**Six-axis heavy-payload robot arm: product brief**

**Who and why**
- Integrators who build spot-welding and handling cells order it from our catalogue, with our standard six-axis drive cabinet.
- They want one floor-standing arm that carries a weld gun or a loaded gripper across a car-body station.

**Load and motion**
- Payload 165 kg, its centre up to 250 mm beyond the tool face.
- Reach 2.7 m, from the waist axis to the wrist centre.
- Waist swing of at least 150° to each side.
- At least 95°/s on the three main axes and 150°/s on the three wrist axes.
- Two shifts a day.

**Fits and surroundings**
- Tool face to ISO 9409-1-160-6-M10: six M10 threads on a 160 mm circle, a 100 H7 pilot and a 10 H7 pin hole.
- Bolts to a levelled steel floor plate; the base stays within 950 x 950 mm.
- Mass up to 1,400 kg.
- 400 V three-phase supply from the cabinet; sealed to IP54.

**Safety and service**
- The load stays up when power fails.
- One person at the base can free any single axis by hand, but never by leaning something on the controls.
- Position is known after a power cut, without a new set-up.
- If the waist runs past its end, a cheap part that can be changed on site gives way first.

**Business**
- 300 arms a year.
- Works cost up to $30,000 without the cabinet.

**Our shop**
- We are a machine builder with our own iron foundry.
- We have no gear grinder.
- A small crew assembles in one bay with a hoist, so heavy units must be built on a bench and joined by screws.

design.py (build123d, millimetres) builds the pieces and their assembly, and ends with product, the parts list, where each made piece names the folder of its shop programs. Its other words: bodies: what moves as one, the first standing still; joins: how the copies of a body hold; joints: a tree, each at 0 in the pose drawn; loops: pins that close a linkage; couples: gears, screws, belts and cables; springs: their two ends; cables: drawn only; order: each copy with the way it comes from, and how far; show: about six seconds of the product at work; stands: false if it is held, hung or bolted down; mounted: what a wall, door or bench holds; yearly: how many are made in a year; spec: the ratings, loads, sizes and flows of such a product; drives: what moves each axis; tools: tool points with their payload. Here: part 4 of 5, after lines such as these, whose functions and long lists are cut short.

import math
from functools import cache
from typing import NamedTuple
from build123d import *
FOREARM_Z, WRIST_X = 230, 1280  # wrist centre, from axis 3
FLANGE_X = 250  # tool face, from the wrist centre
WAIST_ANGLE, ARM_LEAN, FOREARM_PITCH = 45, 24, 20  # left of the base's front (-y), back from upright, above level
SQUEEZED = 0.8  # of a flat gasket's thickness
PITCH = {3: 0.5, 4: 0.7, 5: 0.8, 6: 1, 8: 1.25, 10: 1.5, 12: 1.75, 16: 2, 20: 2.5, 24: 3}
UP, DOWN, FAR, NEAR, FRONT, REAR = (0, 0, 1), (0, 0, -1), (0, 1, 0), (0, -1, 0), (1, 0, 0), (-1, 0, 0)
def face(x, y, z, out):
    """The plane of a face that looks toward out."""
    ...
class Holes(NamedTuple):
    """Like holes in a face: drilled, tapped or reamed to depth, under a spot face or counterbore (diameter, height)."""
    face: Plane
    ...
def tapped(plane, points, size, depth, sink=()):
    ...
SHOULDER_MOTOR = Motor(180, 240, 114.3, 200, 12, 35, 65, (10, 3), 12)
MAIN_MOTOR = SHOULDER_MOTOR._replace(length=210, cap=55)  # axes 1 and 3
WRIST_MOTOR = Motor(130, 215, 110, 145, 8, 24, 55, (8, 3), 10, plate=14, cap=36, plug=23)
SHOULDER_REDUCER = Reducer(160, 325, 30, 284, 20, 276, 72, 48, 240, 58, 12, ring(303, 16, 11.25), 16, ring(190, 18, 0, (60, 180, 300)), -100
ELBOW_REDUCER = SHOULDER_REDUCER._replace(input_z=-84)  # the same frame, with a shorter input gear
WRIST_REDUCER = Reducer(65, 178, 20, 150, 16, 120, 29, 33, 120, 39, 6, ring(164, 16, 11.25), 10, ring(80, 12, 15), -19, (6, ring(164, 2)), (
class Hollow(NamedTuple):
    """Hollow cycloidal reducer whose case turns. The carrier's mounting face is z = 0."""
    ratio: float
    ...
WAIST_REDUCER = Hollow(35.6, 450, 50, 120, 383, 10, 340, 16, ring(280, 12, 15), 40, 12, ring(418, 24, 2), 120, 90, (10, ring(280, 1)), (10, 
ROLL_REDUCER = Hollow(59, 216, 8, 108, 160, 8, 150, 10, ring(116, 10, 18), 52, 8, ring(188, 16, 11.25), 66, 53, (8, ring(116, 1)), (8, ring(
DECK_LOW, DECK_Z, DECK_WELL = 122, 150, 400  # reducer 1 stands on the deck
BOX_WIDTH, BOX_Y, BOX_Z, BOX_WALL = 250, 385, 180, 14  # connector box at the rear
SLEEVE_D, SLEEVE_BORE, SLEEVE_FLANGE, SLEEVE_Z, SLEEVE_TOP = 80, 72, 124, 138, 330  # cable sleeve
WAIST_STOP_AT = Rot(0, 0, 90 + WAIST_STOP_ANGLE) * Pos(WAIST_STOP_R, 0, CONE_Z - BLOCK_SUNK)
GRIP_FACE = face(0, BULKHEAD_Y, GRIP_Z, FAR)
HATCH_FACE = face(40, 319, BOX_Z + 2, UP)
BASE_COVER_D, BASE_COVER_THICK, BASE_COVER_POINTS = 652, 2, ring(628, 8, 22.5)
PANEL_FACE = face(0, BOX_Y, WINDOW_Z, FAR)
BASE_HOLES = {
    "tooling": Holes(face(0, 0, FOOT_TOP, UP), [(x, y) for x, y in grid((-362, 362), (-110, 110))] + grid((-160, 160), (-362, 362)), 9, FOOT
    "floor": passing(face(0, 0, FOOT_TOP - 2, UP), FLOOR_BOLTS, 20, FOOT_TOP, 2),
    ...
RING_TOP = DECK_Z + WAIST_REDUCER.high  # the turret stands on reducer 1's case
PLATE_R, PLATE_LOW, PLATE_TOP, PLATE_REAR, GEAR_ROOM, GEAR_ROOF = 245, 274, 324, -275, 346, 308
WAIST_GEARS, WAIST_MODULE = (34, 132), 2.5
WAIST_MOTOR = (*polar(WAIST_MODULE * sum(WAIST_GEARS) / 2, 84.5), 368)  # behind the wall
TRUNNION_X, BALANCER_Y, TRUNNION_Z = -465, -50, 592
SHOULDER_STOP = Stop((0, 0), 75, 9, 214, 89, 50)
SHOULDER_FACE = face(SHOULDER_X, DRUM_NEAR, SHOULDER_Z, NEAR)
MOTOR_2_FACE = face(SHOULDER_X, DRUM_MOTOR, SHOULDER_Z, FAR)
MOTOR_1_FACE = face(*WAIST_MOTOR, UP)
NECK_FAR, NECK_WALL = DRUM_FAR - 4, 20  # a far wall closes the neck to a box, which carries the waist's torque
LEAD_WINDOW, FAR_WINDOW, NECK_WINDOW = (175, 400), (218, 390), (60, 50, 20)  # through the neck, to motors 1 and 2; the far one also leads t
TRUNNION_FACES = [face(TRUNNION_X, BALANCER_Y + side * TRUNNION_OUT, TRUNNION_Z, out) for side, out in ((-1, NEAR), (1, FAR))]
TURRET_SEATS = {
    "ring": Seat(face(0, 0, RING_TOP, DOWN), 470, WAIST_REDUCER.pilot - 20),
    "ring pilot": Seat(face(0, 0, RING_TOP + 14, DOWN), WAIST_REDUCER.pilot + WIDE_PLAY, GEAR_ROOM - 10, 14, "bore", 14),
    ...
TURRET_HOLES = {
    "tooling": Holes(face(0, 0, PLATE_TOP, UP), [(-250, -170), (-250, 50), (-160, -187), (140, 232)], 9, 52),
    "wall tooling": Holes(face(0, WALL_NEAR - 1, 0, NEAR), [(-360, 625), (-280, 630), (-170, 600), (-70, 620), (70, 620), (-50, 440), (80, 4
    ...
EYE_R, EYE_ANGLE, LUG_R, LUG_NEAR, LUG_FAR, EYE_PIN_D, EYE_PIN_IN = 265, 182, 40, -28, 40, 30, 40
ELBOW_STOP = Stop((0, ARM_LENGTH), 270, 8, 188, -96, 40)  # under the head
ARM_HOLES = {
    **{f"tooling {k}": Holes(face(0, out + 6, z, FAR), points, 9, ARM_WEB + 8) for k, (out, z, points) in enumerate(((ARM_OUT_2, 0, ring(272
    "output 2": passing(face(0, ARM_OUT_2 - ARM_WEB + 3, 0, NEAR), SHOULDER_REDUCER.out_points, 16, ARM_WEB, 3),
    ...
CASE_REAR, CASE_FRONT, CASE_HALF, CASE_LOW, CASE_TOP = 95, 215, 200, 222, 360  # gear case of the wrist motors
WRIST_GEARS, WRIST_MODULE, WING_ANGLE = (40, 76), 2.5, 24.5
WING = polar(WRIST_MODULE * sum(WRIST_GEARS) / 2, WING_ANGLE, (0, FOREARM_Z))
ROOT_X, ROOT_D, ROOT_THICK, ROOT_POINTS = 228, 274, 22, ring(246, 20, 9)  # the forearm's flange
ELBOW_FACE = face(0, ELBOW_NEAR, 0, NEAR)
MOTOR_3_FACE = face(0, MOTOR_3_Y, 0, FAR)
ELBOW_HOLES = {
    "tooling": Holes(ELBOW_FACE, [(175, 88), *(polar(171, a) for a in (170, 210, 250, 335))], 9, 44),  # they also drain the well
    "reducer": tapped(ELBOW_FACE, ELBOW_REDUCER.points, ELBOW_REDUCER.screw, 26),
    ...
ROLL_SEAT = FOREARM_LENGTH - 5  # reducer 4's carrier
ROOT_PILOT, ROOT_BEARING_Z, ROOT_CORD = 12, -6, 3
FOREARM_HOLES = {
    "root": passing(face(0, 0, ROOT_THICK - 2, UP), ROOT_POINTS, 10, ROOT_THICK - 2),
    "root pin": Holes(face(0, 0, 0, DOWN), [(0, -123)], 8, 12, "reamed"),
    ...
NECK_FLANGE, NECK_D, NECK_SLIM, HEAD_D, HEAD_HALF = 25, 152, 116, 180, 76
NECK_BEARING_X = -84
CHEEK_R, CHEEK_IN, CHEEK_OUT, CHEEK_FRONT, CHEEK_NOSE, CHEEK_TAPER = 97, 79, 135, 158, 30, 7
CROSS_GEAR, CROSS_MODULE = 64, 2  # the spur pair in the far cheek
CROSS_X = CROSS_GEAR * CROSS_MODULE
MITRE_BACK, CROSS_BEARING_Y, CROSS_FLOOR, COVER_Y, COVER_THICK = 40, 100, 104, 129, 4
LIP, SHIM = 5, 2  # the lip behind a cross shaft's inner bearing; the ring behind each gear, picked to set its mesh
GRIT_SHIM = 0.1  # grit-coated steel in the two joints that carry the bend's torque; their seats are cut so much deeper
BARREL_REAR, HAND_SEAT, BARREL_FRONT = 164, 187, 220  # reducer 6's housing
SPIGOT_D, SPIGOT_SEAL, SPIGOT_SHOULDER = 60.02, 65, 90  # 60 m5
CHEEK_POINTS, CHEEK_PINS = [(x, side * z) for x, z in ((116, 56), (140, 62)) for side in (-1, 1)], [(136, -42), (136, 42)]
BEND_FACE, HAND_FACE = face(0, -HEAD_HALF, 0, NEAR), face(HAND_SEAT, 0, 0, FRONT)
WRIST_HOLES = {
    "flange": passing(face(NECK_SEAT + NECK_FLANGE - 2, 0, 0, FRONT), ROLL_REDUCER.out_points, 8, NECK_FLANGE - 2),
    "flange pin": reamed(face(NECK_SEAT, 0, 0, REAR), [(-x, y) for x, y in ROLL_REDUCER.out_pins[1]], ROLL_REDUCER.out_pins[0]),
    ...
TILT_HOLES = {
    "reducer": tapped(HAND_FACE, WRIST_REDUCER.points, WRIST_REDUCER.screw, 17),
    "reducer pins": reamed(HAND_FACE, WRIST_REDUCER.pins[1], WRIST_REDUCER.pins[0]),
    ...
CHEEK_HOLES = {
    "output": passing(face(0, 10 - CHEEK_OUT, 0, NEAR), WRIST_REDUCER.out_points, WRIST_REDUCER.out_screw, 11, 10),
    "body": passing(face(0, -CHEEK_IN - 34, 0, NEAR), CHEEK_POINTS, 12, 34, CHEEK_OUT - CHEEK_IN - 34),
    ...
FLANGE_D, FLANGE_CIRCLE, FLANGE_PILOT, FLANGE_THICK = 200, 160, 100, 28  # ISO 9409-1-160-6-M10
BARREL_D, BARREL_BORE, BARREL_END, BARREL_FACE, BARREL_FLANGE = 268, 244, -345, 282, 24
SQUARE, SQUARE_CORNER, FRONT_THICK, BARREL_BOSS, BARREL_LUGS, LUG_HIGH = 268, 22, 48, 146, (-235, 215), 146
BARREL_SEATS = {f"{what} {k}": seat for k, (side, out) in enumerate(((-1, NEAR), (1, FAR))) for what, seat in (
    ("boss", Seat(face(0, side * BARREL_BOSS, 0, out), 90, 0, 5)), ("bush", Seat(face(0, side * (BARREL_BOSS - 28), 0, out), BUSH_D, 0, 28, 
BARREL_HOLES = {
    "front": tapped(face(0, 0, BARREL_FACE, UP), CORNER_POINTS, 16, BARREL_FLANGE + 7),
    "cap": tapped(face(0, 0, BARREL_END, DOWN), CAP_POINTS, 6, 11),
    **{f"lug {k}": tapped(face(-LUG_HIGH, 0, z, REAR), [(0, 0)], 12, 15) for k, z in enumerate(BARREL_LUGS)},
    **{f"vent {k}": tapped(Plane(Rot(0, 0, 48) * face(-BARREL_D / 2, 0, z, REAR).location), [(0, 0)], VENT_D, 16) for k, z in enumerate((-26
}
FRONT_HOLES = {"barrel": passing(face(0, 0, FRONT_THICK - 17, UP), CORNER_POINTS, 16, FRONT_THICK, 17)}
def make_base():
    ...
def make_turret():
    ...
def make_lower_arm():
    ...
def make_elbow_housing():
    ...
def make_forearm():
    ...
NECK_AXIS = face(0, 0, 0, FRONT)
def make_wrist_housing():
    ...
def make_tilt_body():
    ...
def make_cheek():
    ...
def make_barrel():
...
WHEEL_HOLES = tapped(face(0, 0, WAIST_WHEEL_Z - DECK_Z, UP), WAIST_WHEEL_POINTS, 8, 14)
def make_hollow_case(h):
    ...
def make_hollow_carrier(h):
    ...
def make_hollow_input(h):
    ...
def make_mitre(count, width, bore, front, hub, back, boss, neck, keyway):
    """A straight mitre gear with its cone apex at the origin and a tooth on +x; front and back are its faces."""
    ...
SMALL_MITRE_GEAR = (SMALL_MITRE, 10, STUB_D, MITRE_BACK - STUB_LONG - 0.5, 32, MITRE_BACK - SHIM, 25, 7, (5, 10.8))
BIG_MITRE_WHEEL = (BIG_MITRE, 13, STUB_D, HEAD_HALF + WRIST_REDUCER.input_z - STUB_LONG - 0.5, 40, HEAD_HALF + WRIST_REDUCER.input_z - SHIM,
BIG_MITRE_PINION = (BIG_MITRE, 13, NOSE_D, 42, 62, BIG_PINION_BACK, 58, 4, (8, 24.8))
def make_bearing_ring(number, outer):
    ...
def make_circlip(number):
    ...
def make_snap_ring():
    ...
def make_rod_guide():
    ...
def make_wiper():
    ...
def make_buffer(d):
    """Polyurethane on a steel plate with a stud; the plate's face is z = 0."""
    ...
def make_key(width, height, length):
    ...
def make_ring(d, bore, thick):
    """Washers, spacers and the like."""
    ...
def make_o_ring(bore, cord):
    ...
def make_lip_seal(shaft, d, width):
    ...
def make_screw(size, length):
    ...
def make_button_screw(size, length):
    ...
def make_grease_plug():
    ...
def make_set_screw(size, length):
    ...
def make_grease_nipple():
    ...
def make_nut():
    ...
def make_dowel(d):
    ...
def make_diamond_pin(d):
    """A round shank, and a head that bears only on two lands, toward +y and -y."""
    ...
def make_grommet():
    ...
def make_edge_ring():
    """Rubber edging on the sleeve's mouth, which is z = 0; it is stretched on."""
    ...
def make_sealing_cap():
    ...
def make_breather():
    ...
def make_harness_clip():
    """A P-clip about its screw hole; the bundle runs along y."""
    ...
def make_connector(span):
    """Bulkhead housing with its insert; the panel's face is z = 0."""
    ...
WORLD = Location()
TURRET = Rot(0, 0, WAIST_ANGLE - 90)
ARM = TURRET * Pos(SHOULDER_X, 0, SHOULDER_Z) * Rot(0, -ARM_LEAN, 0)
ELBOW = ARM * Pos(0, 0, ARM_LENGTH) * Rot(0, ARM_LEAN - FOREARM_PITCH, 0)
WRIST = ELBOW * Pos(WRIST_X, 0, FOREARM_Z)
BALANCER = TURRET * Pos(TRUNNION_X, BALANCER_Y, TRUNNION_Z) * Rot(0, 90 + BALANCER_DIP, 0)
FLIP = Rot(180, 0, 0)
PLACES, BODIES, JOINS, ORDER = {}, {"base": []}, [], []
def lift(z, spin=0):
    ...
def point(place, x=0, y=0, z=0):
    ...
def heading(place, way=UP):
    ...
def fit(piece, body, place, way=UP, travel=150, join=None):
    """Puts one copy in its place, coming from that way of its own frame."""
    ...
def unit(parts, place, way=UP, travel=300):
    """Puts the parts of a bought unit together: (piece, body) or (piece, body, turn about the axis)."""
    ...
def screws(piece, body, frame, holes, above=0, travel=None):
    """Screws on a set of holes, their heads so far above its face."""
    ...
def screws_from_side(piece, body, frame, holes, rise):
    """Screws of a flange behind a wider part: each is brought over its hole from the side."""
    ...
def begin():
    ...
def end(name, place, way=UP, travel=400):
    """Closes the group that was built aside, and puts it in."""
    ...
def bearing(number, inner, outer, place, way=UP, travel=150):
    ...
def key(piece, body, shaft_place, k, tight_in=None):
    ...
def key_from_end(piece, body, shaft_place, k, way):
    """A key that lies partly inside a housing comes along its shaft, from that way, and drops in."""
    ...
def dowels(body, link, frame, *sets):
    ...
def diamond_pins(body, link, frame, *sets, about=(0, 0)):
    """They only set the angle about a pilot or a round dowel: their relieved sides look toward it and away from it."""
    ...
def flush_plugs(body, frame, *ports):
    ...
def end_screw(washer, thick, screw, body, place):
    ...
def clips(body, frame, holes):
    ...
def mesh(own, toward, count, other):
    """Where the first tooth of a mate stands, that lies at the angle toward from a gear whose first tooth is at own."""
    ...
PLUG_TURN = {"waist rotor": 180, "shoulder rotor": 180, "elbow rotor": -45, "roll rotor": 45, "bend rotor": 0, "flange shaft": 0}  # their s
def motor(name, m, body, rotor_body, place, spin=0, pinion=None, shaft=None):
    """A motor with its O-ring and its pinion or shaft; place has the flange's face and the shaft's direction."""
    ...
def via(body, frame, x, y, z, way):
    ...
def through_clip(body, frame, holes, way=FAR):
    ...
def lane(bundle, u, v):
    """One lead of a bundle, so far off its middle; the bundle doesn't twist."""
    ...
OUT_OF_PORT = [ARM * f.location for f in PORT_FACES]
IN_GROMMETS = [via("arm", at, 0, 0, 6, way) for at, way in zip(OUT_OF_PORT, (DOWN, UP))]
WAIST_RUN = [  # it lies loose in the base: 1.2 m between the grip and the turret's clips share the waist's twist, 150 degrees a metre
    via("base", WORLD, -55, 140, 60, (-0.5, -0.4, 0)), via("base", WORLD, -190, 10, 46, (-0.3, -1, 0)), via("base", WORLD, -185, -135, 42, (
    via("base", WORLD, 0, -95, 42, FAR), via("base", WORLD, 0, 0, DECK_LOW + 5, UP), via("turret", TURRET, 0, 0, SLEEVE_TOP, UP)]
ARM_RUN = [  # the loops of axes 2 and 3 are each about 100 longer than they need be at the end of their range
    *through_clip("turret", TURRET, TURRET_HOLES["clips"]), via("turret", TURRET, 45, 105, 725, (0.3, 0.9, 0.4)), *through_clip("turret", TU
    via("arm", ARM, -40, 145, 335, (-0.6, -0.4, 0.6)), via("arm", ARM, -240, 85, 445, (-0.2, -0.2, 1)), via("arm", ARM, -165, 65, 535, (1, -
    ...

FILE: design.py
TURRET_RUN = [*through_clip("turret", TURRET, TURRET_HOLES["low clip"], NEAR), via("turret", TURRET, 122, 65, LEAD_WINDOW[1], FRONT), via("turret", TURRET, LEAD_WINDOW[0] + 6, 124, LEAD_WINDOW[1], FAR),
              via("turret", TURRET, FAR_WINDOW[0] - 6, NECK_FAR, FAR_WINDOW[1], FAR)]
GROMMETS = [Plane(at.position, lane(WAIST_RUN + ARM_RUN[:ARM_RUN.index(there) + 1], 1, 0)[-1][1] - there[1], heading(at)).location for at, there in zip(OUT_OF_PORT, IN_GROMMETS)]  # turned as the leads lie

# ================================================================ places and order of assembly
# Socket head screws are class 12.9. Those in shafts and gears, the buffers and the rod's eye are set with threadlocker.
# Faces of a grease room that have no O-ring or gasket get liquid gasket, and screws that reach into one get thread sealant.

# ---------------------------------------------------------------- base and waist
base = fit("Base", "base", WORLD)
fit("Earth washer", "base", BASE_HOLES["earth"].places[0])
screws("Screw M8x12", "base", WORLD, BASE_HOLES["earth"], 1.6)
sleeve = fit("Cable sleeve", "base", lift(SLEEVE_Z), travel=400)
screws("Screw M6x20", "base", WORLD, BASE_HOLES["sleeve"], 8, 220)
fit("Waist stop block", "base", WAIST_STOP_AT)
screws("Screw M16x40", "base", WAIST_STOP_AT, BLOCK_HOLES)
diamond_pins("base", base, WORLD, BASE_HOLES["carrier pin"])
REDUCER_1 = TURRET * lift(DECK_Z)
begin()
turret = fit("Turret", "turret", TURRET)
fit("Lip seal 80x100", "turret", TURRET * lift(GEAR_ROOF + 10) * FLIP, join=(turret, "press"))
fit("Waist stop pin", "turret", TURRET * TURRET_SEATS["stop pin"].face.location, join=(turret, "press"))
diamond_pins("turret", turret, TURRET, TURRET_HOLES["ring pin"], TURRET_HOLES["drum pin"])
begin()
_, waist_carrier, waist_input = unit([("Waist reducer case", "turret"), ("Waist reducer carrier", "base", 90 - WAIST_ANGLE), ("Waist reducer input", "waist input")], REDUCER_1)
fit("O-ring 378x3", "turret", lift(RING_TOP + WAIST_REDUCER.pilot_length / 2))
waist_wheel = fit("Waist wheel", "waist input", TURRET * lift(WAIST_WHEEL_Z))
screws("Screw M8x20", "waist input", TURRET * lift(WAIST_WHEEL_Z), WAIST_WHEEL.holes[0])
end("waist reducer", WORLD, DOWN, 200)
screws("Screw M12x60", "turret", TURRET, TURRET_HOLES["ring"], WAIST_REDUCER.grip)
end("turret", WORLD, UP, 300)
screws("Screw M16x50", "base", WORLD, BASE_HOLES["carrier"], travel=130)  # from below, with the base on stands
fit("Edge ring", "base", lift(SLEEVE_TOP), travel=40, join=(sleeve, "press"))
screws("Grease plug", "turret", TURRET, TURRET_HOLES["grease 1"], travel=40)
screws("Grease plug", "turret", TURRET, TURRET_HOLES["grease 2"], travel=40)
MOTOR_1 = TURRET * MOTOR_1_FACE.location * FLIP  # sockets toward the far side
stator_1, rotor_1, waist_pinion = motor("Main motor", MAIN_MOTOR, "turret", "waist rotor", MOTOR_1, -mesh(0, math.degrees(math.atan2(WAIST_MOTOR[1], WAIST_MOTOR[0])), *WAIST_GEARS[::-1]), "Waist pinion")

# ---------------------------------------------------------------- shoulder and lower arm
SHOULDER = TURRET * SHOULDER_FACE.location
begin()
_, shoulder_carrier, shoulder_input = unit([("Shoulder reducer case", "turret"), ("Shoulder reducer carrier", "arm", ARM_LEAN), ("Shoulder reducer input", "shoulder rotor")], SHOULDER)
fit("O-ring 279x3", "turret", SHOULDER * lift(-8), DOWN)
end("shoulder reducer", SHOULDER)
screws("Screw M12x50", "turret", SHOULDER, case_holes(SHOULDER_REDUCER))
MOTOR_2 = TURRET * MOTOR_2_FACE.location * FLIP  # sockets down
stator_2, rotor_2, _ = motor("Shoulder motor", SHOULDER_MOTOR, "turret", "shoulder rotor", MOTOR_2)
for name in ("clips", "low clip", "drum clip"):
    clips("turret", TURRET, TURRET_HOLES[name])
begin()
lower_arm = fit("Lower arm", "arm", ARM)
diamond_pins("arm", lower_arm, ARM, ARM_HOLES["output pin 2"], ARM_HOLES["output pin 3"])
for name, stop in (("Shoulder buffer", SHOULDER_STOP), ("Elbow buffer", ELBOW_STOP)):
    for holes in stop.holes:
        fit(name, "arm", ARM * holes.places[0], travel=40)
for k, (at, grommet) in enumerate(zip(OUT_OF_PORT, GROMMETS)):
    cover = fit("Port cover", "arm", at)
    screws("Button screw M6x12", "arm", ARM, ARM_HOLES[f"port {k}"], SHEET)
    fit("Grommet", "arm", grommet, join=(cover, "snap"))
    screws("Grease plug", "arm", ARM, ARM_HOLES[f"grease {k + 2}"], travel=260)
end("lower arm", ARM, NEAR, 500)
screws("Screw M16x50", "arm", ARM, ARM_HOLES["output 2"], travel=260)

# ---------------------------------------------------------------- elbow unit, built aside
LINE = ELBOW * face(0, 0, FOREARM_Z, FRONT).location  # the forearm's axis; z is the elbow's x
FOREARM = LINE * lift(ROOT_X)
REDUCER_3 = ELBOW * ELBOW_FACE.location
begin()
elbow_housing = fit("Elbow housing", "forearm", ELBOW)
diamond_pins("forearm", elbow_housing, ELBOW, ELBOW_HOLES["reducer pin"], ELBOW_HOLES["root pin"])
begin()
_, elbow_carrier, elbow_input = unit([("Elbow reducer case", "forearm"), ("Elbow reducer carrier", "arm", ARM_LEAN - FOREARM_PITCH), ("Elbow reducer input", "elbow rotor")], REDUCER_3)
fit("O-ring 279x3", "forearm", REDUCER_3 * lift(-8), DOWN)
end("elbow reducer", REDUCER_3)
screws("Screw M12x50", "forearm", REDUCER_3, case_holes(ELBOW_REDUCER))
screws("Grease plug", "forearm", ELBOW, ELBOW_HOLES["grease 3"])
screws("Grease plug", "forearm", ELBOW, ELBOW_HOLES["grease case"])
MOTOR_3 = ELBOW * MOTOR_3_FACE.location * FLIP  # sockets down
stator_3, rotor_3, _ = motor("Main motor", MAIN_MOTOR, "forearm", "elbow rotor", MOTOR_3)
clips("forearm", ELBOW, ELBOW_HOLES["clip"])
begin()
bend_shaft = fit("Bend shaft", "bend shaft", LINE * lift(BEND_SHAFT_X[0]))
JOINS.append([bearing("6806", "flange shaft", "bend shaft", LINE * lift(FLANGE_STEADY_X))[1], bend_shaft, "press"])
key("Key 8x5x20", "bend shaft", LINE * lift(BEND_SHAFT_X[0]), BEND_SHAFT.keyways[0])
bend_wheel = fit("Bend wheel", "bend shaft", LINE * lift(SHAFTS_REAR), DOWN, join=(bend_shaft, "press"))
end("bend shaft", LINE, UP, 300)
JOINS.append([bearing("6014", "bend shaft", "forearm", LINE * lift(SHAFTS_REAR), DOWN)[0], bend_wheel, "press"])
begin()
forearm = fit("Forearm", "forearm", FOREARM)
diamond_pins("forearm", forearm, FOREARM, FOREARM_HOLES["carrier pin"])
fit("O-ring 199x3", "forearm", FOREARM * lift(-ROOT_PILOT / 2), DOWN)
bearing("6013", "roll shaft", "forearm", LINE * lift(ROOT_BEARING_X), DOWN)
fit("Circlip J100", "forearm", LINE * lift(ROOT_BEARING_X - 3), DOWN)
roll_shaft = fit("Roll shaft", "roll shaft", LINE * lift(ROLL_SHAFT_X[0]), UP, 850)
key("Key 8x5x20", "roll shaft", LINE * lift(ROLL_SHAFT_X[0]), ROLL_SHAFT.keyways[0])
roll_wheel = fit("Roll wheel", "roll shaft", LINE * lift(ROOT_BEARING_X - ROLL_WHEEL.length), DOWN)
fit("Circlip A65", "roll shaft", LINE * lift(ROOT_BEARING_X - ROLL_WHEEL.length - 2.5), DOWN)
end("forearm tube", LINE, UP, 800)
screws_from_side("Screw M10x35", "forearm", FOREARM, FOREARM_HOLES["root"], 50)
JOINS.append([bearing("6710", "bend shaft", "roll shaft", LINE * lift(BEND_STEADY_X))[1], roll_shaft, "press"])
MOTOR_4, MOTOR_5 = (LINE * Pos(way * WING[0], WING[1] - FOREARM_Z, CASE_REAR) for way in (-1, 1))
MOTOR_6 = LINE * lift(CASE_REAR, 180)  # sockets up
stator_6, rotor_6, _ = motor("Wrist motor", WRIST_MOTOR, "forearm", "flange shaft", MOTOR_6, shaft="Flange shaft")
stator_4, rotor_4, roll_pinion = motor("Wrist motor", WRIST_MOTOR, "forearm", "roll rotor", MOTOR_4, mesh(0, 180 - WING_ANGLE, *WRIST_GEARS[::-1]), "Roll pinion")
stator_5, rotor_5, bend_pinion = motor("Wrist motor", WRIST_MOTOR, "forearm", "bend rotor", MOTOR_5, mesh(0, WING_ANGLE, *WRIST_GEARS[::-1]), "Bend pinion")
REDUCER_4 = FOREARM * lift(ROLL_SEAT)
roll_case, _, roll_input = unit([("Roll reducer case", "wrist"), ("Roll reducer carrier", "forearm"), ("Roll reducer input", "roll shaft")], REDUCER_4)
screws("Screw M10x70", "forearm", REDUCER_4, carrier_holes(ROLL_REDUCER), travel=160)
flush_plugs("wrist", REDUCER_4, *ROLL_PORTS)
fit("O-ring 157x2", "wrist", REDUCER_4 * lift(ROLL_REDUCER.high + ROLL_REDUCER.pilot_length / 2))
end("elbow unit", ELBOW, FAR, 500)
screws("Screw M16x50", "arm", ARM, ARM_HOLES["output 3"], travel=200)

# ---------------------------------------------------------------- wrist
AHEAD = WRIST * NECK_AXIS.location
BACK = AHEAD * FLIP  # the axis of the two pinions; +x looks to the far side
SHAFT_A = WRIST * face(0, 0, 0, FAR).location * lift(0, 180 + 180 / SMALL_MITRE)
TURN_B = mesh(180 + 180 / SMALL_MITRE, 0, CROSS_GEAR, CROSS_GEAR)
SHAFT_B = WRIST * face(CROSS_X, 0, 0, FAR).location * lift(0, TURN_B)
REDUCER_5, REDUCER_6 = WRIST * BEND_FACE.location, WRIST * HAND_FACE.location


def small_mitre(body, axis):
    """A small mitre gear on the end of a shaft; axis stands at the cone's apex."""
    name = fit("Small mitre gear", body, axis, DOWN, 130)
    end_screw("End washer M6", 2, "Button screw M6x12", body, axis * lift(MITRE_BACK - STUB_LONG - 0.5) * FLIP)
    return name


def cross_shaft(body, housing, axis):
    """A cross shaft with its two bearings and keys, from the far side."""
    shaft = axis * lift(MITRE_BACK - STUB_LONG)
    begin()
    name = fit("Cross shaft", body, shaft)
    bearing("6903", body, housing, axis * lift(MITRE_BACK), DOWN)
    bearing("6903", body, housing, axis * lift(CROSS_BEARING_Y - 7))
    fit("Shim ring", body, axis * lift(MITRE_BACK - SHIM), DOWN)
    fit("Shim ring", body, axis * lift(CROSS_BEARING_Y))
    for k in CROSS_SHAFT.keyways:
        key("Key 5x5x16", body, shaft, k)
    end(body, axis, UP, 150)
    fit("Circlip J30", housing, axis * lift(CROSS_BEARING_Y))
    return name


def wrist_reducer(name, case, carrier, drive, place, spin, gear, apex):
    """Reducer 5 or 6 with the mitre gear on its input, which looks back at the apex."""
    begin()
    parts = unit([("Wrist reducer case", case), ("Wrist reducer carrier", carrier), ("Wrist reducer input", drive, spin)], place)
    fit("O-ring 147x2", case, place * lift(-8), DOWN)
    fit("Shim ring", drive, place * lift(WRIST_REDUCER.input_z - SHIM), DOWN)
    key_from_end("Key 5x5x16", drive, place * lift(0, spin), STUB_KEYWAY, -1)
    gear = fit(gear, drive, place * lift(-apex, spin), DOWN)
    end_screw("End washer M6", 2, "Button screw M6x12", drive, place * lift(WRIST_REDUCER.input_z - STUB_LONG - 0.5) * FLIP)
    end(name, place, UP, 200)
    screws("Screw M6x35", case, place, case_holes(WRIST_REDUCER))
    return *parts, gear


begin()
wrist_housing = fit("Wrist housing", "wrist", WRIST)
diamond_pins("wrist", wrist_housing, WRIST, WRIST_HOLES["flange pin"], WRIST_HOLES["reducer pins"])
cross_shaft("inner cross shaft", "wrist", SHAFT_A)
mitre_a = small_mitre("inner cross shaft", SHAFT_A)
begin()
bend_input_shaft = fit("Bend input shaft", "bend input shaft", AHEAD * lift(BEND_INPUT_X))
for k in (1, 2):
    bearing("6210", "bend input shaft", "wrist", AHEAD * lift(NECK_BEARING_X - 20 * k), DOWN, 350)
fit("Circlip A50", "bend input shaft", AHEAD * lift(NECK_BEARING_X - 42), DOWN, 350)
for k in (2, 1):
    bearing("6903", "flange shaft", "bend input shaft", AHEAD * lift(-MITRE_BACK - 7 * k))
fit("Circlip J30", "bend input shaft", AHEAD * lift(-MITRE_BACK))
flange_input_shaft = fit("Flange input shaft", "flange shaft", AHEAD * lift(FLANGE_INPUT_X, 180), DOWN, 500)
fit("Shim ring", "flange shaft", AHEAD * lift(-MITRE_BACK))
key_from_end("Key 5x5x16", "flange shaft", AHEAD * lift(FLANGE_INPUT_X, 180), FLANGE_INPUT.keyways[1], 1)
key("Key 8x5x20", "bend input shaft", AHEAD * lift(BEND_INPUT_X), BEND_INPUT.keyways[1])
big_pinion = fit("Mitre pinion", "bend input shaft", BACK, DOWN)
fit("Snap ring", "bend input shaft", AHEAD * lift(-42))
mitre_6 = small_mitre("flange shaft", BACK * lift(0, 180))
end("input shafts", AHEAD, DOWN, 300)
fit("Circlip J90", "wrist", AHEAD * lift(NECK_BEARING_X - 43), DOWN, 400)
key("Key 8x5x20", "bend input shaft", AHEAD * lift(BEND_INPUT_X), BEND_INPUT.keyways[0], bend_input_shaft)
key("Key 6x6x22", "flange shaft", AHEAD * lift(FLANGE_INPUT_X, 180), FLANGE_INPUT.keyways[0], flange_input_shaft)
fit("Reducer shim", "wrist", REDUCER_5 * lift(-GRIT_SHIM))
_, bend_carrier, bend_input, big_wheel = wrist_reducer("bend reducer", "wrist", "tilt", "bend input", REDUCER_5, 180 / BIG_MITRE, "Mitre wheel", HEAD_HALF)
screws("Grease plug", "wrist", WRIST, WRIST_HOLES["grease"])
flush_plugs("wrist", WRIST, WRIST_HOLES["drain"])
end("wrist head", AHEAD, UP, 450)
screws_from_side("Screw M8x40", "wrist", WRIST, WRIST_HOLES["flange"], 50)
begin()
tilt_body = fit("Tilt body", "tilt", WRIST)
diamond_pins("tilt", tilt_body, WRIST, TILT_HOLES["reducer pins"])
dowels("tilt", tilt_body, WRIST, TILT_HOLES["cheek pins"]._replace(points=CHEEK_PINS[:1]))
diamond_pins("tilt", tilt_body, WRIST, TILT_HOLES["cheek pins"]._replace(points=CHEEK_PINS[1:]), about=CHEEK_PINS[0])
flush_plugs("tilt", WRIST, *[TILT_HOLES[f"{room} {way}"] for room in ("reducer", "spur") for way in ("inlet", "outlet")])
fit("Lip seal 65x85", "tilt", WRIST * face(0, CHEEK_IN + 1, 0, FAR).location, join=(tilt_body, "press"))
cross_shaft("outer cross shaft", "tilt", SHAFT_B)
mitre_b = small_mitre("outer cross shaft", SHAFT_B)
fit("Sealing cap", "tilt", WRIST * face(CROSS_X, 1 - CHEEK_IN, 0, FAR).location, DOWN, join=(tilt_body, "press"))
_, hand_carrier, hand_input, mitre_hand = wrist_reducer("flange reducer", "tilt", "flange", "flange input", REDUCER_6, 180 / SMALL_MITRE - TURN_B, "Small mitre gear", HAND_SEAT - CROSS_X)
end("tilt body", WRIST, FAR, 300)
JOINS.append([bearing("6912", "wrist", "tilt", WRIST * face(0, SPIGOT_SHOULDER, 0, FAR).location)[0], wrist_housing, "press"])
fit("Cheek shim", "tilt", WRIST * face(0, GRIT_SHIM - CHEEK_IN, 0, NEAR).location)
begin()
diamond_pins("tilt", fit("Cheek", "tilt", WRIST), WRIST, CHEEK_HOLES["output pin"])
end("cheek", WRIST, NEAR, 150)
screws("Screw M10x25", "tilt", WRIST, CHEEK_HOLES["output"])
screws("Screw M12x55", "tilt", WRIST, CHEEK_HOLES["body"])
cross_wheels = []
for body, shaft_body, axis in (("inner cross wheel", "inner cross shaft", SHAFT_A), ("outer cross shaft", "outer cross shaft", SHAFT_B)):
    cross_wheels.append(fit("Cross wheel", body, axis * lift(CROSS_BEARING_Y + SHIM)))
    end_screw("End washer M6", 2, "Button screw M6x12", shaft_body, axis * lift(CROSS_BEARING_Y + SHIM + CROSS_WHEEL.length))
GEAR_COVER = WRIST * face(0, COVER_Y, 0, FAR).location
fit("Gear gasket", "tilt", GEAR_COVER)
fit("Gear cover", "tilt", GEAR_COVER * lift(SQUEEZED * GASKET))
screws("Button screw M5x12", "tilt", WRIST, TILT_HOLES["cover"], SQUEEZED * GASKET + COVER_THICK)
TOOL = AHEAD * lift(FLANGE_X - FLANGE_THICK)
begin()
tool_flange = fit("Tool flange", "flange", TOOL)
diamond_pins("flange", tool_flange, TOOL, TOOL_FLANGE.holes[3])
end("tool flange", TOOL, UP, 150)
screws("Screw M10x20", "flange", TOOL, TOOL_FLANGE.holes[0])

# ---------------------------------------------------------------- balancer, closed in a press over a guide bar
ROD_AT = BALANCER * lift(DRAWN_OUT)
FRONT_PLATE = BALANCER * lift(BARREL_FACE)
EYE_AT = ROD_AT * lift(EYE_UPRIGHT) * Plane((0, 0, 0), x_dir=UP, z_dir=NEAR).location
begin()
barrel = fit("Barrel", "barrel", BALANCER)
for k in range(2):
    bush = BALANCER * BARREL_SEATS[f"boss {k}"].face.location * lift(2) * FLIP
    fit("Trunnion bush", "barrel", bush, DOWN, join=(barrel, "press"))
    fit("O-ring 36x2", "barrel", bush * lift(BUSH_SEAL[1] + BUSH_SEAL[2] / 2), DOWN)
    fit("Breather", "barrel", BALANCER * BARREL_HOLES[f"vent {k}"].places[0], travel=40)
begin()
rod = fit("Balancer rod", "rod", ROD_AT * lift(ROD_END))
fit("Pull plate", "rod", ROD_AT * lift(PULL_Z), DOWN)
fit("Thrust bearing", "rod", ROD_AT * lift(NUT_SEAT - THRUST), DOWN)
fit("Rod washer", "rod", ROD_AT * lift(NUT_SEAT - THRUST) * FLIP)
fit("Rod nut", "rod", ROD_AT * lift(NUT_SEAT - THRUST - 4) * FLIP)
springs = [fit(name, "barrel", BALANCER * lift(low), UP, 800) for name, (low, _) in zip(("Outer spring", "Middle spring", "Inner spring"), SPRING_ENDS)]
begin()
front_plate = fit("Front plate", "barrel", FRONT_PLATE)
fit("Wiper", "barrel", FRONT_PLATE * lift(FRONT_THICK - WIPER), DOWN, join=(front_plate, "press"))
fit("Rod guide", "barrel", FRONT_PLATE * lift(SPRING_SEATS[-1][1] - 5), DOWN, join=(front_plate, "press"))
end("front plate", BALANCER, UP, 300)
fit("Rod eye", "rod", EYE_AT * lift(-EYE_THICK / 2), FRONT)
bearing("22206", "arm", "rod", EYE_AT * lift(-EYE_BEARING[2] / 2))
fit("Circlip J62", "rod", EYE_AT * lift(EYE_BEARING[2] / 2))
fit("Grease nipple", "rod", EYE_AT * lift(-EYE_THICK / 2) * EYE_NIPPLE.places[0], travel=40)
end("spring pack", BALANCER, UP, 700)
screws("Screw M16x55", "barrel", FRONT_PLATE, FRONT_HOLES["barrel"])
fit("Eye spacer", "arm", EYE_AT * lift(BALANCER_Y - LUG_NEAR), DOWN)
end("balancer", BALANCER, DOWN, 1100)
for k, f in enumerate(TRUNNION_FACES):
    fit("Trunnion pin", "turret", TURRET * f.location * lift(12) * FLIP, DOWN)
    screws("Screw M8x16", "turret", TURRET, TURRET_HOLES[f"trunnion {k}"], 4)
    fit("Grease nipple", "turret", TURRET * f.location * lift(12), travel=40)
fit("Eye pin", "arm", EYE_AT * lift(EYE_BEARING[2] / 2 + EYE_PIN_HEAD) * FLIP, DOWN, 300)
fit("Screw M12x100", "arm", EYE_AT * lift(EYE_BEARING[2] / 2 + EYE_PIN_HEAD), travel=300)
fit("Balancer cap", "barrel", BALANCER * BARREL_HOLES["cap"].face.location)
screws("Button screw M6x12", "barrel", BALANCER, BARREL_HOLES["cap"], SHEET)

# ---------------------------------------------------------------- connector box: grip, panel, and the hatch with the two boards, which comes off for a change of cells
PANEL = PANEL_FACE.location * lift(SQUEEZED * GASKET + PANEL_THICK)  # the outer faces
LID = HATCH_FACE.location * lift(SQUEEZED * GASKET + PANEL_THICK)
BRAKE_BOARD = LID * lift(-BOARD_STAND - BOARD)
BATTERY_BOARD = BRAKE_BOARD * lift(-BOARD_GAP) * FLIP
GRIP_SQUEEZED = GRIP_THICK - 1.2
fit("Harness grip", "base", GRIP_FACE.location)
fit("Grip plate", "base", GRIP_FACE.location * lift(GRIP_SQUEEZED))
screws("Screw M6x20", "base", WORLD, BASE_HOLES["grip"], GRIP_SQUEEZED + PANEL_THICK, 150)
fit("Panel gasket", "base", PANEL_FACE.location)
begin()
fit("Connector panel", "base", PANEL * lift(-PANEL_THICK))
for name, (y, span) in CONNECTORS.items():
    fit(name, "base", PANEL * Pos(0, y, 0))
    screws("Button screw M4x8", "base", PANEL, tapped(Plane.XY, connector_points(span, y), 4, PANEL_THICK), 4)
end("panel", PANEL, UP, 100)
screws("Button screw M6x12", "base", WORLD, BASE_HOLES["panel"], SQUEEZED * GASKET + PANEL_THICK)
fit("Hatch gasket", "base", HATCH_FACE.location, travel=60)
begin()
hatch = fit("Hatch", "base", LID * lift(-PANEL_THICK))
for x, y in BOARD_POINTS:
    fit("Standoff", "base", LID * Pos(x, y, 0) * FLIP, DOWN, join=(hatch, "press"))
fit("Brake board", "base", BRAKE_BOARD, DOWN)
for x, y in BOARD_POINTS:
    fit("Board spacer", "base", BRAKE_BOARD * Pos(x, y, 0) * FLIP)
fit("Battery board", "base", BATTERY_BOARD)
screws("Screw M3x20", "base", BATTERY_BOARD, Holes(face(0, 0, BOARD, UP), BOARD_POINTS, 3.2, BOARD))
fit("Button skin", "base", LID)
fit("Button guard", "base", LID * lift(SQUEEZED * GASKET))
screws("Button screw M4x8", "base", LID, tapped(Plane.XY, GUARD_POINTS, 4, PANEL_THICK), SQUEEZED * GASKET + SHEET)
end("hatch", LID, UP, 70)
screws("Button screw M6x12", "base", WORLD, BASE_HOLES["hatch"], SQUEEZED * GASKET + PANEL_THICK, 60)
fit("Base cover", "base", BASE_HOLES["cover"].face.location, travel=40)
screws("Button screw M6x12", "base", WORLD, BASE_HOLES["cover"], BASE_COVER_THICK, 40)

# ================================================================ the leads, from the connectors to the motors' plugs
def lead(d, points):
    return {"d": d, "finish": "#d9601c rubber", "through": [[body, [round(v, 2) for v in at], [round(v, 4) for v in way]] for body, at, way in points]}


BRANCHES = [  # from the bundle to each motor's plugs
    lambda k: [via("turret", TURRET, 140 - 10 * k, 320, 385, (-0.7, 0.7, -0.1))],
    lambda k: [via("turret", TURRET, 225 + 25 * k, 270, 420, (0.5, 0.4, 0.7))],
    lambda k: [via("forearm", ELBOW, -265, 150, 10 - 25 * k, FAR), via("forearm", ELBOW, -190 + 15 * k, 270 + 15 * k, -90 - 15 * k, (1, 0.1, -0.5))],
    lambda k: [via("forearm", ELBOW, -225, 10 + 22 * k, 130, (0.2, -0.6, 0.75))],
    lambda k: [via("forearm", ELBOW, -235, 120 - 30 * k, 120, UP)],
    lambda k: [via("forearm", ELBOW, -215, 40 - 40 * k, 230, UP)],
]
MOTORS = zip((MOTOR_1, MOTOR_2, MOTOR_3, MOTOR_4, MOTOR_5, MOTOR_6), (MAIN_MOTOR, SHOULDER_MOTOR, MAIN_MOTOR, *[WRIST_MOTOR] * 3), PLUG_TURN.values())
CABLES = []
for axis, ((place, m, swivel), branch) in enumerate(zip(MOTORS, BRANCHES)):
    for k, (d, (y, _), size) in enumerate(zip(LEAD_DS[axis], CONNECTORS.values(), (PLUG_SCALE[m.plug], 1))):
        u, v = GRIP_LANES[axis][k]
        box = [via("base", PANEL, u, y, -20, DOWN), *[via("base", GRIP_FACE.location, u, v, z, DOWN) for z in (GRIP_THICK + PANEL_THICK, -BOX_WALL)]]
        onward = lane(WAIST_RUN + ARM_RUN, *ARM_LANES[axis - 2][k]) if axis > 1 else lane(WAIST_RUN + TURRET_RUN, *TURRET_LANES[axis][k])
        plug = via("forearm" if axis > 1 else "turret", place * m.sockets[k].location * lift(0, swivel), 0, -PLUG_LONG * size, PLUG_AXIS * size, FAR)
        CABLES.append(lead(d, [*box, *lane(WAIST_RUN, *WAIST_LANES[axis][k]), *onward[len(WAIST_RUN):], *branch(k), plug]))
# the boards' leads hang in a bight, so that the hatch can be lifted out
CABLES.append(lead(BRAKE_LEAD_D, [via("base", PANEL, -48, 34, -20, DOWN), via("base", WORLD, -66, 325, 58, (-0.8, -0.8, 0.1)), via("base", WORLD, -90, 296, 98, UP), via("base", WORLD, -45, 310, 135, FRONT),
                                  via("base", BRAKE_BOARD, *BRAKE_PLUG, 0, UP)]))
CABLES.append(lead(BATTERY_LEAD_D, [via("base", PANEL, 38, -23, -20, DOWN), via("base", WORLD, 72, 320, 105, (0.4, -0.5, -0.7)), via("base", WORLD, 88, 335, 50, FAR), via("base", WORLD, 85, 355, 95, UP),
                                    via("base", BATTERY_BOARD, *BATTERY_PLUG, BOARD, DOWN)]))


if __name__ == "__main__":
    assembly = Compound(children=[
        PLACES["Base"][0] * make_base(),  # Base-1
        PLACES["Turret"][0] * make_turret(),  # Turret-1
        PLACES["Lower arm"][0] * make_lower_arm(),  # Lower arm-1
        PLACES["Elbow housing"][0] * make_elbow_housing(),  # Elbow housing-1
        PLACES["Forearm"][0] * make_forearm(),  # Forearm-1
        PLACES["Wrist housing"][0] * make_wrist_housing(),  # Wrist housing-1
        PLACES["Tilt body"][0] * make_tilt_body(),  # Tilt body-1
        PLACES["Cheek"][0] * make_cheek(),  # Cheek-1
        PLACES["Barrel"][0] * make_barrel(),  # Barrel-1
        PLACES["Front plate"][0] * make_front_plate(),  # Front plate-1
        PLACES["Cable sleeve"][0] * make_cable_sleeve(),  # Cable sleeve-1
        PLACES["Waist wheel"][0] * make_waist_wheel(),  # Waist wheel-1
        PLACES["Waist pinion"][0] * make_waist_pinion(),  # Waist pinion-1
        PLACES["Waist stop pin"][0] * make_waist_stop_pin(),  # Waist stop pin-1
        PLACES["Waist stop block"][0] * make_waist_stop_block(),  # Waist stop block-1
        PLACES["Bend pinion"][0] * make_bend_pinion(),  # Bend pinion-1
        PLACES["Roll pinion"][0] * make_roll_pinion(),  # Roll pinion-1
        PLACES["Bend wheel"][0] * make_bend_wheel(),  # Bend wheel-1
        PLACES["Roll wheel"][0] * make_roll_wheel(),  # Roll wheel-1
        PLACES["Roll shaft"][0] * make_roll_shaft(),  # Roll shaft-1
        PLACES["Bend shaft"][0] * make_bend_shaft(),  # Bend shaft-1
        PLACES["Flange shaft"][0] * make_flange_shaft(),  # Flange shaft-1
        PLACES["Bend input shaft"][0] * make_bend_input_shaft(),  # Bend input shaft-1
        PLACES["Flange input shaft"][0] * make_flange_input_shaft(),  # Flange input shaft-1
        *[place * make_cross_shaft() for place in PLACES["Cross shaft"]],  # Cross shaft
        *[place * make_cross_wheel() for place in PLACES["Cross wheel"]],  # Cross wheel
        PLACES["Tool flange"][0] * make_tool_flange(),  # Tool flange-1
        PLACES["Balancer rod"][0] * make_balancer_rod(),  # Balancer rod-1
        PLACES["Pull plate"][0] * make_pull_plate(),  # Pull plate-1
        PLACES["Rod eye"][0] * make_rod_eye(),  # Rod eye-1
        *[place * make_trunnion_bush() for place in PLACES["Trunnion bush"]],  # Trunnion bush
        *[place * make_trunnion_pin() for place in PLACES["Trunnion pin"]],  # Trunnion pin
        PLACES["Eye pin"][0] * make_eye_pin(),  # Eye pin-1
        PLACES["Eye spacer"][0] * make_eye_spacer(),  # Eye spacer-1
        PLACES["Outer spring"][0] * make_outer_spring(),  # Outer spring-1
        PLACES["Middle spring"][0] * make_middle_spring(),  # Middle spring-1
        PLACES["Inner spring"][0] * make_inner_spring(),  # Inner spring-1
        PLACES["Connector panel"][0] * make_connector_panel(),  # Connector panel-1
        PLACES["Panel gasket"][0] * make_panel_gasket(),  # Panel gasket-1
        PLACES["Button guard"][0] * make_button_guard(),  # Button guard-1
        PLACES["Button skin"][0] * make_button_skin(),  # Button skin-1
        PLACES["Harness grip"][0] * make_harness_grip(),  # Harness grip-1
        PLACES["Grip plate"][0] * make_grip_plate(),  # Grip plate-1
        PLACES["Hatch"][0] * make_hatch(),  # Hatch-1
        PLACES["Hatch gasket"][0] * make_hatch_gasket(),  # Hatch gasket-1
        PLACES["Base cover"][0] * make_base_cover(),  # Base cover-1
        *[place * make_port_cover() for place in PLACES["Port cover"]],  # Port cover
        PLACES["Balancer cap"][0] * make_balancer_cap(),  # Balancer cap-1
        PLACES["Gear cover"][0] * make_gear_cover(),  # Gear cover-1
        PLACES["Gear gasket"][0] * make_gear_gasket(),  # Gear gasket-1
        PLACES["Reducer shim"][0] * make_reducer_shim(),  # Reducer shim-1
        PLACES["Cheek shim"][0] * make_cheek_shim(),  # Cheek shim-1
        PLACES["Brake board"][0] * make_brake_board(),  # Brake board-1
        PLACES["Battery board"][0] * make_battery_board(),  # Battery board-1
        PLACES["Shoulder motor stator"][0] * make_stator(SHOULDER_MOTOR),  # Shoulder motor stator-1
        PLACES["Shoulder motor rotor"][0] * make_rotor(SHOULDER_MOTOR),  # Shoulder motor rotor-1
        *[place * make_stator(MAIN_MOTOR) for place in PLACES["Main motor stator"]],  # Main motor stator
        *[place * make_rotor(MAIN_MOTOR) for place in PLACES["Main motor rotor"]],  # Main motor rotor
        *[place * make_stator(WRIST_MOTOR) for place in PLACES["Wrist motor stator"]],  # Wrist motor stator
        *[place * make_rotor(WRIST_MOTOR) for place in PLACES["Wrist motor rotor"]],  # Wrist motor rotor
        PLACES["Waist reducer case"][0] * make_hollow_case(WAIST_REDUCER),  # Waist reducer case-1
        PLACES["Waist reducer carrier"][0] * make_hollow_carrier(WAIST_REDUCER),  # Waist reducer carrier-1
        PLACES["Waist reducer input"][0] * make_hollow_input(WAIST_REDUCER),  # Waist reducer input-1
        PLACES["Shoulder reducer case"][0] * make_reducer_case(SHOULDER_REDUCER),  # Shoulder reducer case-1
        PLACES["Shoulder reducer carrier"][0] * make_reducer_carrier(SHOULDER_REDUCER),  # Shoulder reducer carrier-1
        PLACES["Shoulder reducer input"][0] * make_reducer_input(SHOULDER_REDUCER),  # Shoulder reducer input-1
        PLACES["Elbow reducer case"][0] * make_reducer_case(ELBOW_REDUCER),  # Elbow reducer case-1
        PLACES["Elbow reducer carrier"][0] * make_reducer_carrier(ELBOW_REDUCER),  # Elbow reducer carrier-1
        PLACES["Elbow reducer input"][0] * make_reducer_input(ELBOW_REDUCER),  # Elbow reducer input-1
        PLACES["Roll reducer case"][0] * make_hollow_case(ROLL_REDUCER),  # Roll reducer case-1
        PLACES["Roll reducer carrier"][0] * make_hollow_carrier(ROLL_REDUCER),  # Roll reducer carrier-1
        PLACES["Roll reducer input"][0] * make_hollow_input(ROLL_REDUCER),  # Roll reducer input-1
        *[place * make_reducer_case(WRIST_REDUCER) for place in PLACES["Wrist reducer case"]],  # Wrist reducer case
        *[place * make_reducer_carrier(WRIST_REDUCER) for place in PLACES["Wrist reducer carrier"]],  # Wrist reducer carrier
        *[place * make_reducer_input(WRIST_REDUCER) for place in PLACES["Wrist reducer input"]],  # Wrist reducer input
        *[place * make_mitre(*SMALL_MITRE_GEAR) for place in PLACES["Small mitre gear"]],  # Small mitre gear
        PLACES["Mitre wheel"][0] * make_mitre(*BIG_MITRE_WHEEL),  # Mitre wheel-1
        PLACES["Mitre pinion"][0] * make_mitre(*BIG_MITRE_PINION),  # Mitre pinion-1
        *[place * make_motor_plug(23) for place in PLACES["Motor plug"]],  # Motor plug
        *[place * make_motor_plug(40) for place in PLACES["Motor plug M40"]],  # Motor plug M40
        *[place * make_buffer(SHOULDER_STOP.d) for place in PLACES["Shoulder buffer"]],  # Shoulder buffer
        *[place * make_buffer(ELBOW_STOP.d) for place in PLACES["Elbow buffer"]],  # Elbow buffer
        PLACES["Rod guide"][0] * make_rod_guide(),  # Rod guide-1
        PLACES["Wiper"][0] * make_wiper(),  # Wiper-1
        *[place * make_grease_nipple() for place in PLACES["Grease nipple"]],  # Grease nipple
        *[place * make_set_screw(10, 10) for place in PLACES["Flush plug"]],  # Flush plug
        PLACES["Set screw M6x6"][0] * make_set_screw(6, 6),  # Set screw M6x6-1
        *[place * make_ring(20, STUB_D, SHIM) for place in PLACES["Shim ring"]],  # Shim ring
        *[place * make_grease_plug() for place in PLACES["Grease plug"]],  # Grease plug
        *[place * make_grommet() for place in PLACES["Grommet"]],  # Grommet
        PLACES["Power connector"][0] * make_connector(CONNECTORS["Power connector"][1]),  # Power connector-1
        PLACES["Signal connector"][0] * make_connector(CONNECTORS["Signal connector"][1]),  # Signal connector-1
        PLACES["Thrust bearing"][0] * make_ring(42, 25, 4),  # Thrust bearing-1
        PLACES["Rod nut"][0] * make_nut(),  # Rod nut-1
        *[place * make_diamond_pin(6) for place in PLACES["Diamond pin 6x20"]],  # Diamond pin 6x20
        *[place * make_diamond_pin(8) for place in PLACES["Diamond pin 8x20"]],  # Diamond pin 8x20
        *[place * make_diamond_pin(10) for place in PLACES["Diamond pin 10x20"]],  # Diamond pin 10x20
        PLACES["Dowel 10x20"][0] * make_dowel(10),  # Dowel 10x20-1
        *[place * make_ring(4.2, 3, BOARD_STAND) for place in PLACES["Standoff"]],  # Standoff
        *[place * make_ring(6, 3.2, BOARD_GAP) for place in PLACES["Board spacer"]],  # Board spacer
        PLACES["End washer M12"][0] * make_ring(44, 13.5, 4),  # End washer M12-1
        *[place * make_ring(34, 11, 3) for place in PLACES["End washer M10"]],  # End washer M10
        *[place * make_ring(22, 6.6, 2) for place in PLACES["End washer M6"]],  # End washer M6
        PLACES["Lip seal 80x100"][0] * make_lip_seal(80, 100, 10),  # Lip seal 80x100-1
        PLACES["Lip seal 65x85"][0] * make_lip_seal(65, 85, 8),  # Lip seal 65x85-1
        PLACES["Edge ring"][0] * make_edge_ring(),  # Edge ring-1
        PLACES["Sealing cap"][0] * make_sealing_cap(),  # Sealing cap-1
        *[place * make_breather() for place in PLACES["Breather"]],  # Breather
        PLACES["Rod washer"][0] * make_ring(44, 25, 4),  # Rod washer-1
        PLACES["Earth washer"][0] * make_ring(16, 8.4, 1.6),  # Earth washer-1
        *[place * make_harness_clip() for place in PLACES["Harness clip"]],  # Harness clip
        PLACES["Bearing 6013 inner"][0] * make_bearing_ring("6013", False),  # Bearing 6013 inner-1
        PLACES["Bearing 6013 outer"][0] * make_bearing_ring("6013", True),  # Bearing 6013 outer-1
        PLACES["Bearing 6014 inner"][0] * make_bearing_ring("6014", False),  # Bearing 6014 inner-1
        PLACES["Bearing 6014 outer"][0] * make_bearing_ring("6014", True),  # Bearing 6014 outer-1
        *[place * make_bearing_ring("6210", False) for place in PLACES["Bearing 6210 inner"]],  # Bearing 6210 inner
        *[place * make_bearing_ring("6210", True) for place in PLACES["Bearing 6210 outer"]],  # Bearing 6210 outer
        *[place * make_bearing_ring("6903", False) for place in PLACES["Bearing 6903 inner"]],  # Bearing 6903 inner
        *[place * make_bearing_ring("6903", True) for place in PLACES["Bearing 6903 outer"]],  # Bearing 6903 outer
        PLACES["Bearing 6912 inner"][0] * make_bearing_ring("6912", False),  # Bearing 6912 inner-1
        PLACES["Bearing 6912 outer"][0] * make_bearing_ring("6912", True),  # Bearing 6912 outer-1
        PLACES["Bearing 6710 inner"][0] * make_bearing_ring("6710", False),  # Bearing 6710 inner-1
        PLACES["Bearing 6710 outer"][0] * make_bearing_ring("6710", True),  # Bearing 6710 outer-1
        PLACES["Bearing 6806 inner"][0] * make_bearing_ring("6806", False),  # Bearing 6806 inner-1
        PLACES["Bearing 6806 outer"][0] * make_bearing_ring("6806", True),  # Bearing 6806 outer-1
        PLACES["Bearing 22206 inner"][0] * make_bearing_ring("22206", False),  # Bearing 22206 inner-1
        PLACES["Bearing 22206 outer"][0] * make_bearing_ring("22206", True),  # Bearing 22206 outer-1
        *[place * make_button_screw(4, 8) for place in PLACES["Button screw M4x8"]],  # Button screw M4x8
        *[place * make_button_screw(5, 12) for place in PLACES["Button screw M5x12"]],  # Button screw M5x12
        *[place * make_button_screw(6, 12) for place in PLACES["Button screw M6x12"]],  # Button screw M6x12
        *[place * make_circlip("J30") for place in PLACES["Circlip J30"]],  # Circlip J30
        PLACES["Snap ring"][0] * make_snap_ring(),  # Snap ring-1
        PLACES["Circlip A50"][0] * make_circlip("A50"),  # Circlip A50-1
        PLACES["Circlip J62"][0] * make_circlip("J62"),  # Circlip J62-1
        PLACES["Circlip A65"][0] * make_circlip("A65"),  # Circlip A65-1
        PLACES["Circlip J90"][0] * make_circlip("J90"),  # Circlip J90-1
        PLACES["Circlip J100"][0] * make_circlip("J100"),  # Circlip J100-1
        *[place * make_key(5, 5, 16) for place in PLACES["Key 5x5x16"]],  # Key 5x5x16
        PLACES["Key 6x6x22"][0] * make_key(6, 6, 22),  # Key 6x6x22-1
        *[place * make_key(8, 5, 20) for place in PLACES["Key 8x5x20"]],  # Key 8x5x20
        *[place * make_o_ring(36, 2) for place in PLACES["O-ring 36x2"]],  # O-ring 36x2
        *[place * make_o_ring(107, 2) for place in PLACES["O-ring 107x2"]],  # O-ring 107x2
        *[place * make_o_ring(111, 2) for place in PLACES["O-ring 111x2"]],  # O-ring 111x2
        *[place * make_o_ring(147, 2) for place in PLACES["O-ring 147x2"]],  # O-ring 147x2
        PLACES["O-ring 157x2"][0] * make_o_ring(157, 2),  # O-ring 157x2-1
        PLACES["O-ring 199x3"][0] * make_o_ring(199, 3),  # O-ring 199x3-1
        *[place * make_o_ring(279, 3) for place in PLACES["O-ring 279x3"]],  # O-ring 279x3
        PLACES["O-ring 378x3"][0] * make_o_ring(378, 3),  # O-ring 378x3-1
        *[place * make_screw(3, 20) for place in PLACES["Screw M3x20"]],  # Screw M3x20
        *[place * make_screw(6, 20) for place in PLACES["Screw M6x20"]],  # Screw M6x20
        *[place * make_screw(6, 35) for place in PLACES["Screw M6x35"]],  # Screw M6x35
        PLACES["Screw M8x12"][0] * make_screw(8, 12),  # Screw M8x12-1
        *[place * make_screw(8, 16) for place in PLACES["Screw M8x16"]],  # Screw M8x16
        *[place * make_screw(8, 20) for place in PLACES["Screw M8x20"]],  # Screw M8x20
        *[place * make_screw(8, 30) for place in PLACES["Screw M8x30"]],  # Screw M8x30
        *[place * make_screw(8, 40) for place in PLACES["Screw M8x40"]],  # Screw M8x40
        *[place * make_screw(10, 20) for place in PLACES["Screw M10x20"]],  # Screw M10x20
        *[place * make_screw(10, 25) for place in PLACES["Screw M10x25"]],  # Screw M10x25
        *[place * make_screw(10, 35) for place in PLACES["Screw M10x35"]],  # Screw M10x35
        *[place * make_screw(10, 70) for place in PLACES["Screw M10x70"]],  # Screw M10x70
        PLACES["Screw M12x25"][0] * make_screw(12, 25),  # Screw M12x25-1
        *[place * make_screw(12, 35) for place in PLACES["Screw M12x35"]],  # Screw M12x35
        *[place * make_screw(12, 50) for place in PLACES["Screw M12x50"]],  # Screw M12x50
        *[place * make_screw(12, 55) for place in PLACES["Screw M12x55"]],  # Screw M12x55
        *[place * make_screw(12, 60) for place in PLACES["Screw M12x60"]],  # Screw M12x60
        PLACES["Screw M12x100"][0] * make_screw(12, 100),  # Screw M12x100-1
        *[place * make_screw(16, 40) for place in PLACES["Screw M16x40"]],  # Screw M16x40
        *[place * make_screw(16, 50) for place in PLACES["Screw M16x50"]],  # Screw M16x50
        *[place * make_screw(16, 55) for place in PLACES["Screw M16x55"]],  # Screw M16x55
    ])

# ================================================================ product
ORANGE, BLACK = "#e2621b paint", "#262626 paint"
IRON, GEAR_STEEL, SHAFT_STEEL, PLAIN_STEEL = "ductile iron", "case-hardening steel 16MnCr5", "alloy steel 42CrMo4", "steel C45"

def threads(*sets):
    return [{"male": False, "d": h.d, "pitch": PITCH[h.d], "from": point(at), "to": point(at, z=-h.depth)} for h in sets for at in h.places]


def made(material, finish, *names, **more):
    return {name: {"folder": name.lower().replace(" ", "_"), "material": material, "finish": finish, **more} for name in names}


def male(r):
    return [{"male": True, "d": d, "pitch": PITCH[d], "from": [0, 0, low], "to": [0, 0, high]} for d, low, high in r.threads]


def stud(d, long):
    return [{"male": True, "d": d, "pitch": PITCH[d], "from": [0, 0, 0], "to": [0, 0, -long]}]


def bought(name, grams, finish="steel", material="steel", **more):
    return {"bought": name, "grams": grams, "finish": finish, "material": material, **more}


def motor_parts(name, m, rating, brake, grams):
    label = f"AC servo motor 400 V {rating}, 3500 rpm at most, with shaft seal, 24 V brake of {brake} N m, absolute encoder and thermal protector"
    return {f"{name} stator": bought(label, grams[0], "#38383a paint"), f"{name} rotor": bought(label, grams[1], threads=threads(shaft_hole(m)))}


def reducer_parts(name, r, rating, grams, finish="steel"):
    hollow = isinstance(r, Hollow)
    label = f"{'hollow ' * hollow}cycloidal reducer, {rating} N m, ratio {r.ratio}"
    if hollow:
        tapped_in = {"carrier": [carrier_holes(r)], "input": [WHEEL_HOLES]} if r is WAIST_REDUCER else {"case": [ring_holes(r), *ROLL_PORTS]}
    else:
        tapped_in = {"carrier": [output_holes(r)], "input": [STUB_HOLE] * (r is WRIST_REDUCER)}
    return {f"{name} reducer {part}": bought(label, g, finish if part == "case" else "steel", threads=threads(*tapped_in.get(part, []))) for part, g in zip(("case", "carrier", "input"), grams)}


def standard(name):
    """Screws, bearings, rings and keys, by their names."""
    kind, size = name.split()[0], name.split()[-1]
    if kind == "Bearing":
        number, which = name.split()[1:]
        grams = {"6903": 18, "6210": 460, "6013": 440, "6014": 600, "6912": 190, "6710": 37, "6806": 26, "22206": 340}[number] * (0.7 if which == "outer" else 0.3)
        return {"bought": "BEARING 6903"} if number == "6903" else bought("sealed spherical roller bearing BS2-2206-2RS with grease groove" if number == "22206" else f"sealed ball bearing {number}", round(grams))
    return {"Screw": {"bought": f"ISO4762 {size}", "finish": "blackened steel"}, "Button": {"bought": f"ISO7380 {size}"}, "Set": {"bought": f"ISO4026 {size}"}, "Dowel": {"bought": f"ISO2338 {size}"},
            "Diamond": {"bought": f"hardened diamond locating pin {size}, shank u6, head d8", "material": "steel", "finish": "steel"},
            "O-ring": {"bought": f"ORING {size}", "material": "rubber NBR"},
            "Key": {"bought": f"parallel key DIN 6885 {size}", "material": "steel", "finish": "steel"},
            "Circlip": {"bought": f"circlip DIN {471 + (size[0] == 'J')} {size[1:]}", "material": "spring steel", "finish": "blackened steel", "flexible": True}}[kind]


PIECES = {
    **made(IRON, BLACK, "Base"),
    **made(IRON, ORANGE, "Turret", "Lower arm", "Elbow housing", "Forearm", "Wrist housing", "Tilt body", "Cheek", "Barrel", "Front plate"),
    **made(GEAR_STEEL, "steel", "Waist wheel", "Waist pinion", "Bend pinion", "Roll pinion", "Bend wheel", "Roll wheel", "Cross wheel"),
    **made(SHAFT_STEEL, "steel", "Roll shaft", "Bend shaft", "Flange shaft", "Bend input shaft", "Flange input shaft", "Cross shaft", "Eye pin"),
    **made(SHAFT_STEEL, "#77736c steel", "Tool flange"),
    **made(SHAFT_STEEL, ORANGE, "Trunnion pin", "Waist stop pin"),
    **made(PLAIN_STEEL, "chrome", "Balancer rod", threads=male(ROD)),
    **made(PLAIN_STEEL, ORANGE, "Rod eye", threads=threads(EYE_HOLE)),
    **made(PLAIN_STEEL, "blackened steel", "Cable sleeve", "Waist stop block", "Pull plate", "Eye spacer"),
    **made("phosphor bronze", "bronze", "Trunnion bush"),
    **made("spring steel", "blackened steel", "Outer spring", "Middle spring", "Inner spring"),
    **made("mild steel S235", BLACK, "Connector panel", "Button guard", "Hatch", "Grip plate", "Base cover"),
    **made("mild steel S235", ORANGE, "Port cover", "Balancer cap", "Gear cover"),
    **made("rubber NBR", "black rubber", "Panel gasket", "Hatch gasket", "Gear gasket", "Button skin", "Harness grip"),
    **made("FR4", "green", "Brake board", "Battery board"),
    **motor_parts("Shoulder motor", SHOULDER_MOTOR, "7 kW 45 N m", 72, (28000, 9000)),
    **motor_parts("Main motor", MAIN_MOTOR, "6 kW 38 N m", 72, (24500, 7600)),
    **motor_parts("Wrist motor", WRIST_MOTOR, "3 kW 11.5 N m", 18, (11000, 3400)),
    **reducer_parts("Waist", WAIST_REDUCER, 3140, (38000, 46000, 4000), BLACK),
    **reducer_parts("Shoulder", SHOULDER_REDUCER, 4900, (21000, 34000, 2500), ORANGE),
    **reducer_parts("Elbow", ELBOW_REDUCER, 4900, (21000, 34000, 2200), ORANGE),
    **reducer_parts("Roll", ROLL_REDUCER, 1000, (11000, 8000, 1600), ORANGE),
    **reducer_parts("Wrist", WRIST_REDUCER, 980, (3300, 4200, 350)),
    "Small mitre gear": bought("hardened mitre gear, module 2.5, 20 teeth", 130),
    "Mitre wheel": bought("hardened mitre gear, module 2.5, 32 teeth, bore 17", 450),
    "Mitre pinion": bought("hardened mitre gear, module 2.5, 32 teeth, bore 45", 500),
    "Motor plug": bought("M23 angled motor plug, keyed, 30 A", 70, "black plastic", "zinc"),
    "Motor plug M40": bought("M40 angled motor plug, keyed, 75 A", 240, "black plastic", "zinc"),
    "Power connector": bought("heavy-duty connector 24B, modular, 500 V: 9 poles of 70 A, 9 of 25 A, 14 of 10 A and earth", 460, "grey paint", "aluminium"),
    "Signal connector": bought("heavy-duty connector 16B, 72 poles and earth, 250 V 10 A", 280, "grey paint", "aluminium"),
    "Grease plug": bought("screw plug M10 with sealing ring", 8, threads=stud(10, 9)),
    "Flush plug": bought("hexagon socket plug M10 with coated thread", 5, threads=stud(10, 10)),
    "Grease nipple": bought("grease nipple DIN 71412 A M8", 5, "zinc steel", threads=stud(NIPPLE, 5.5)),
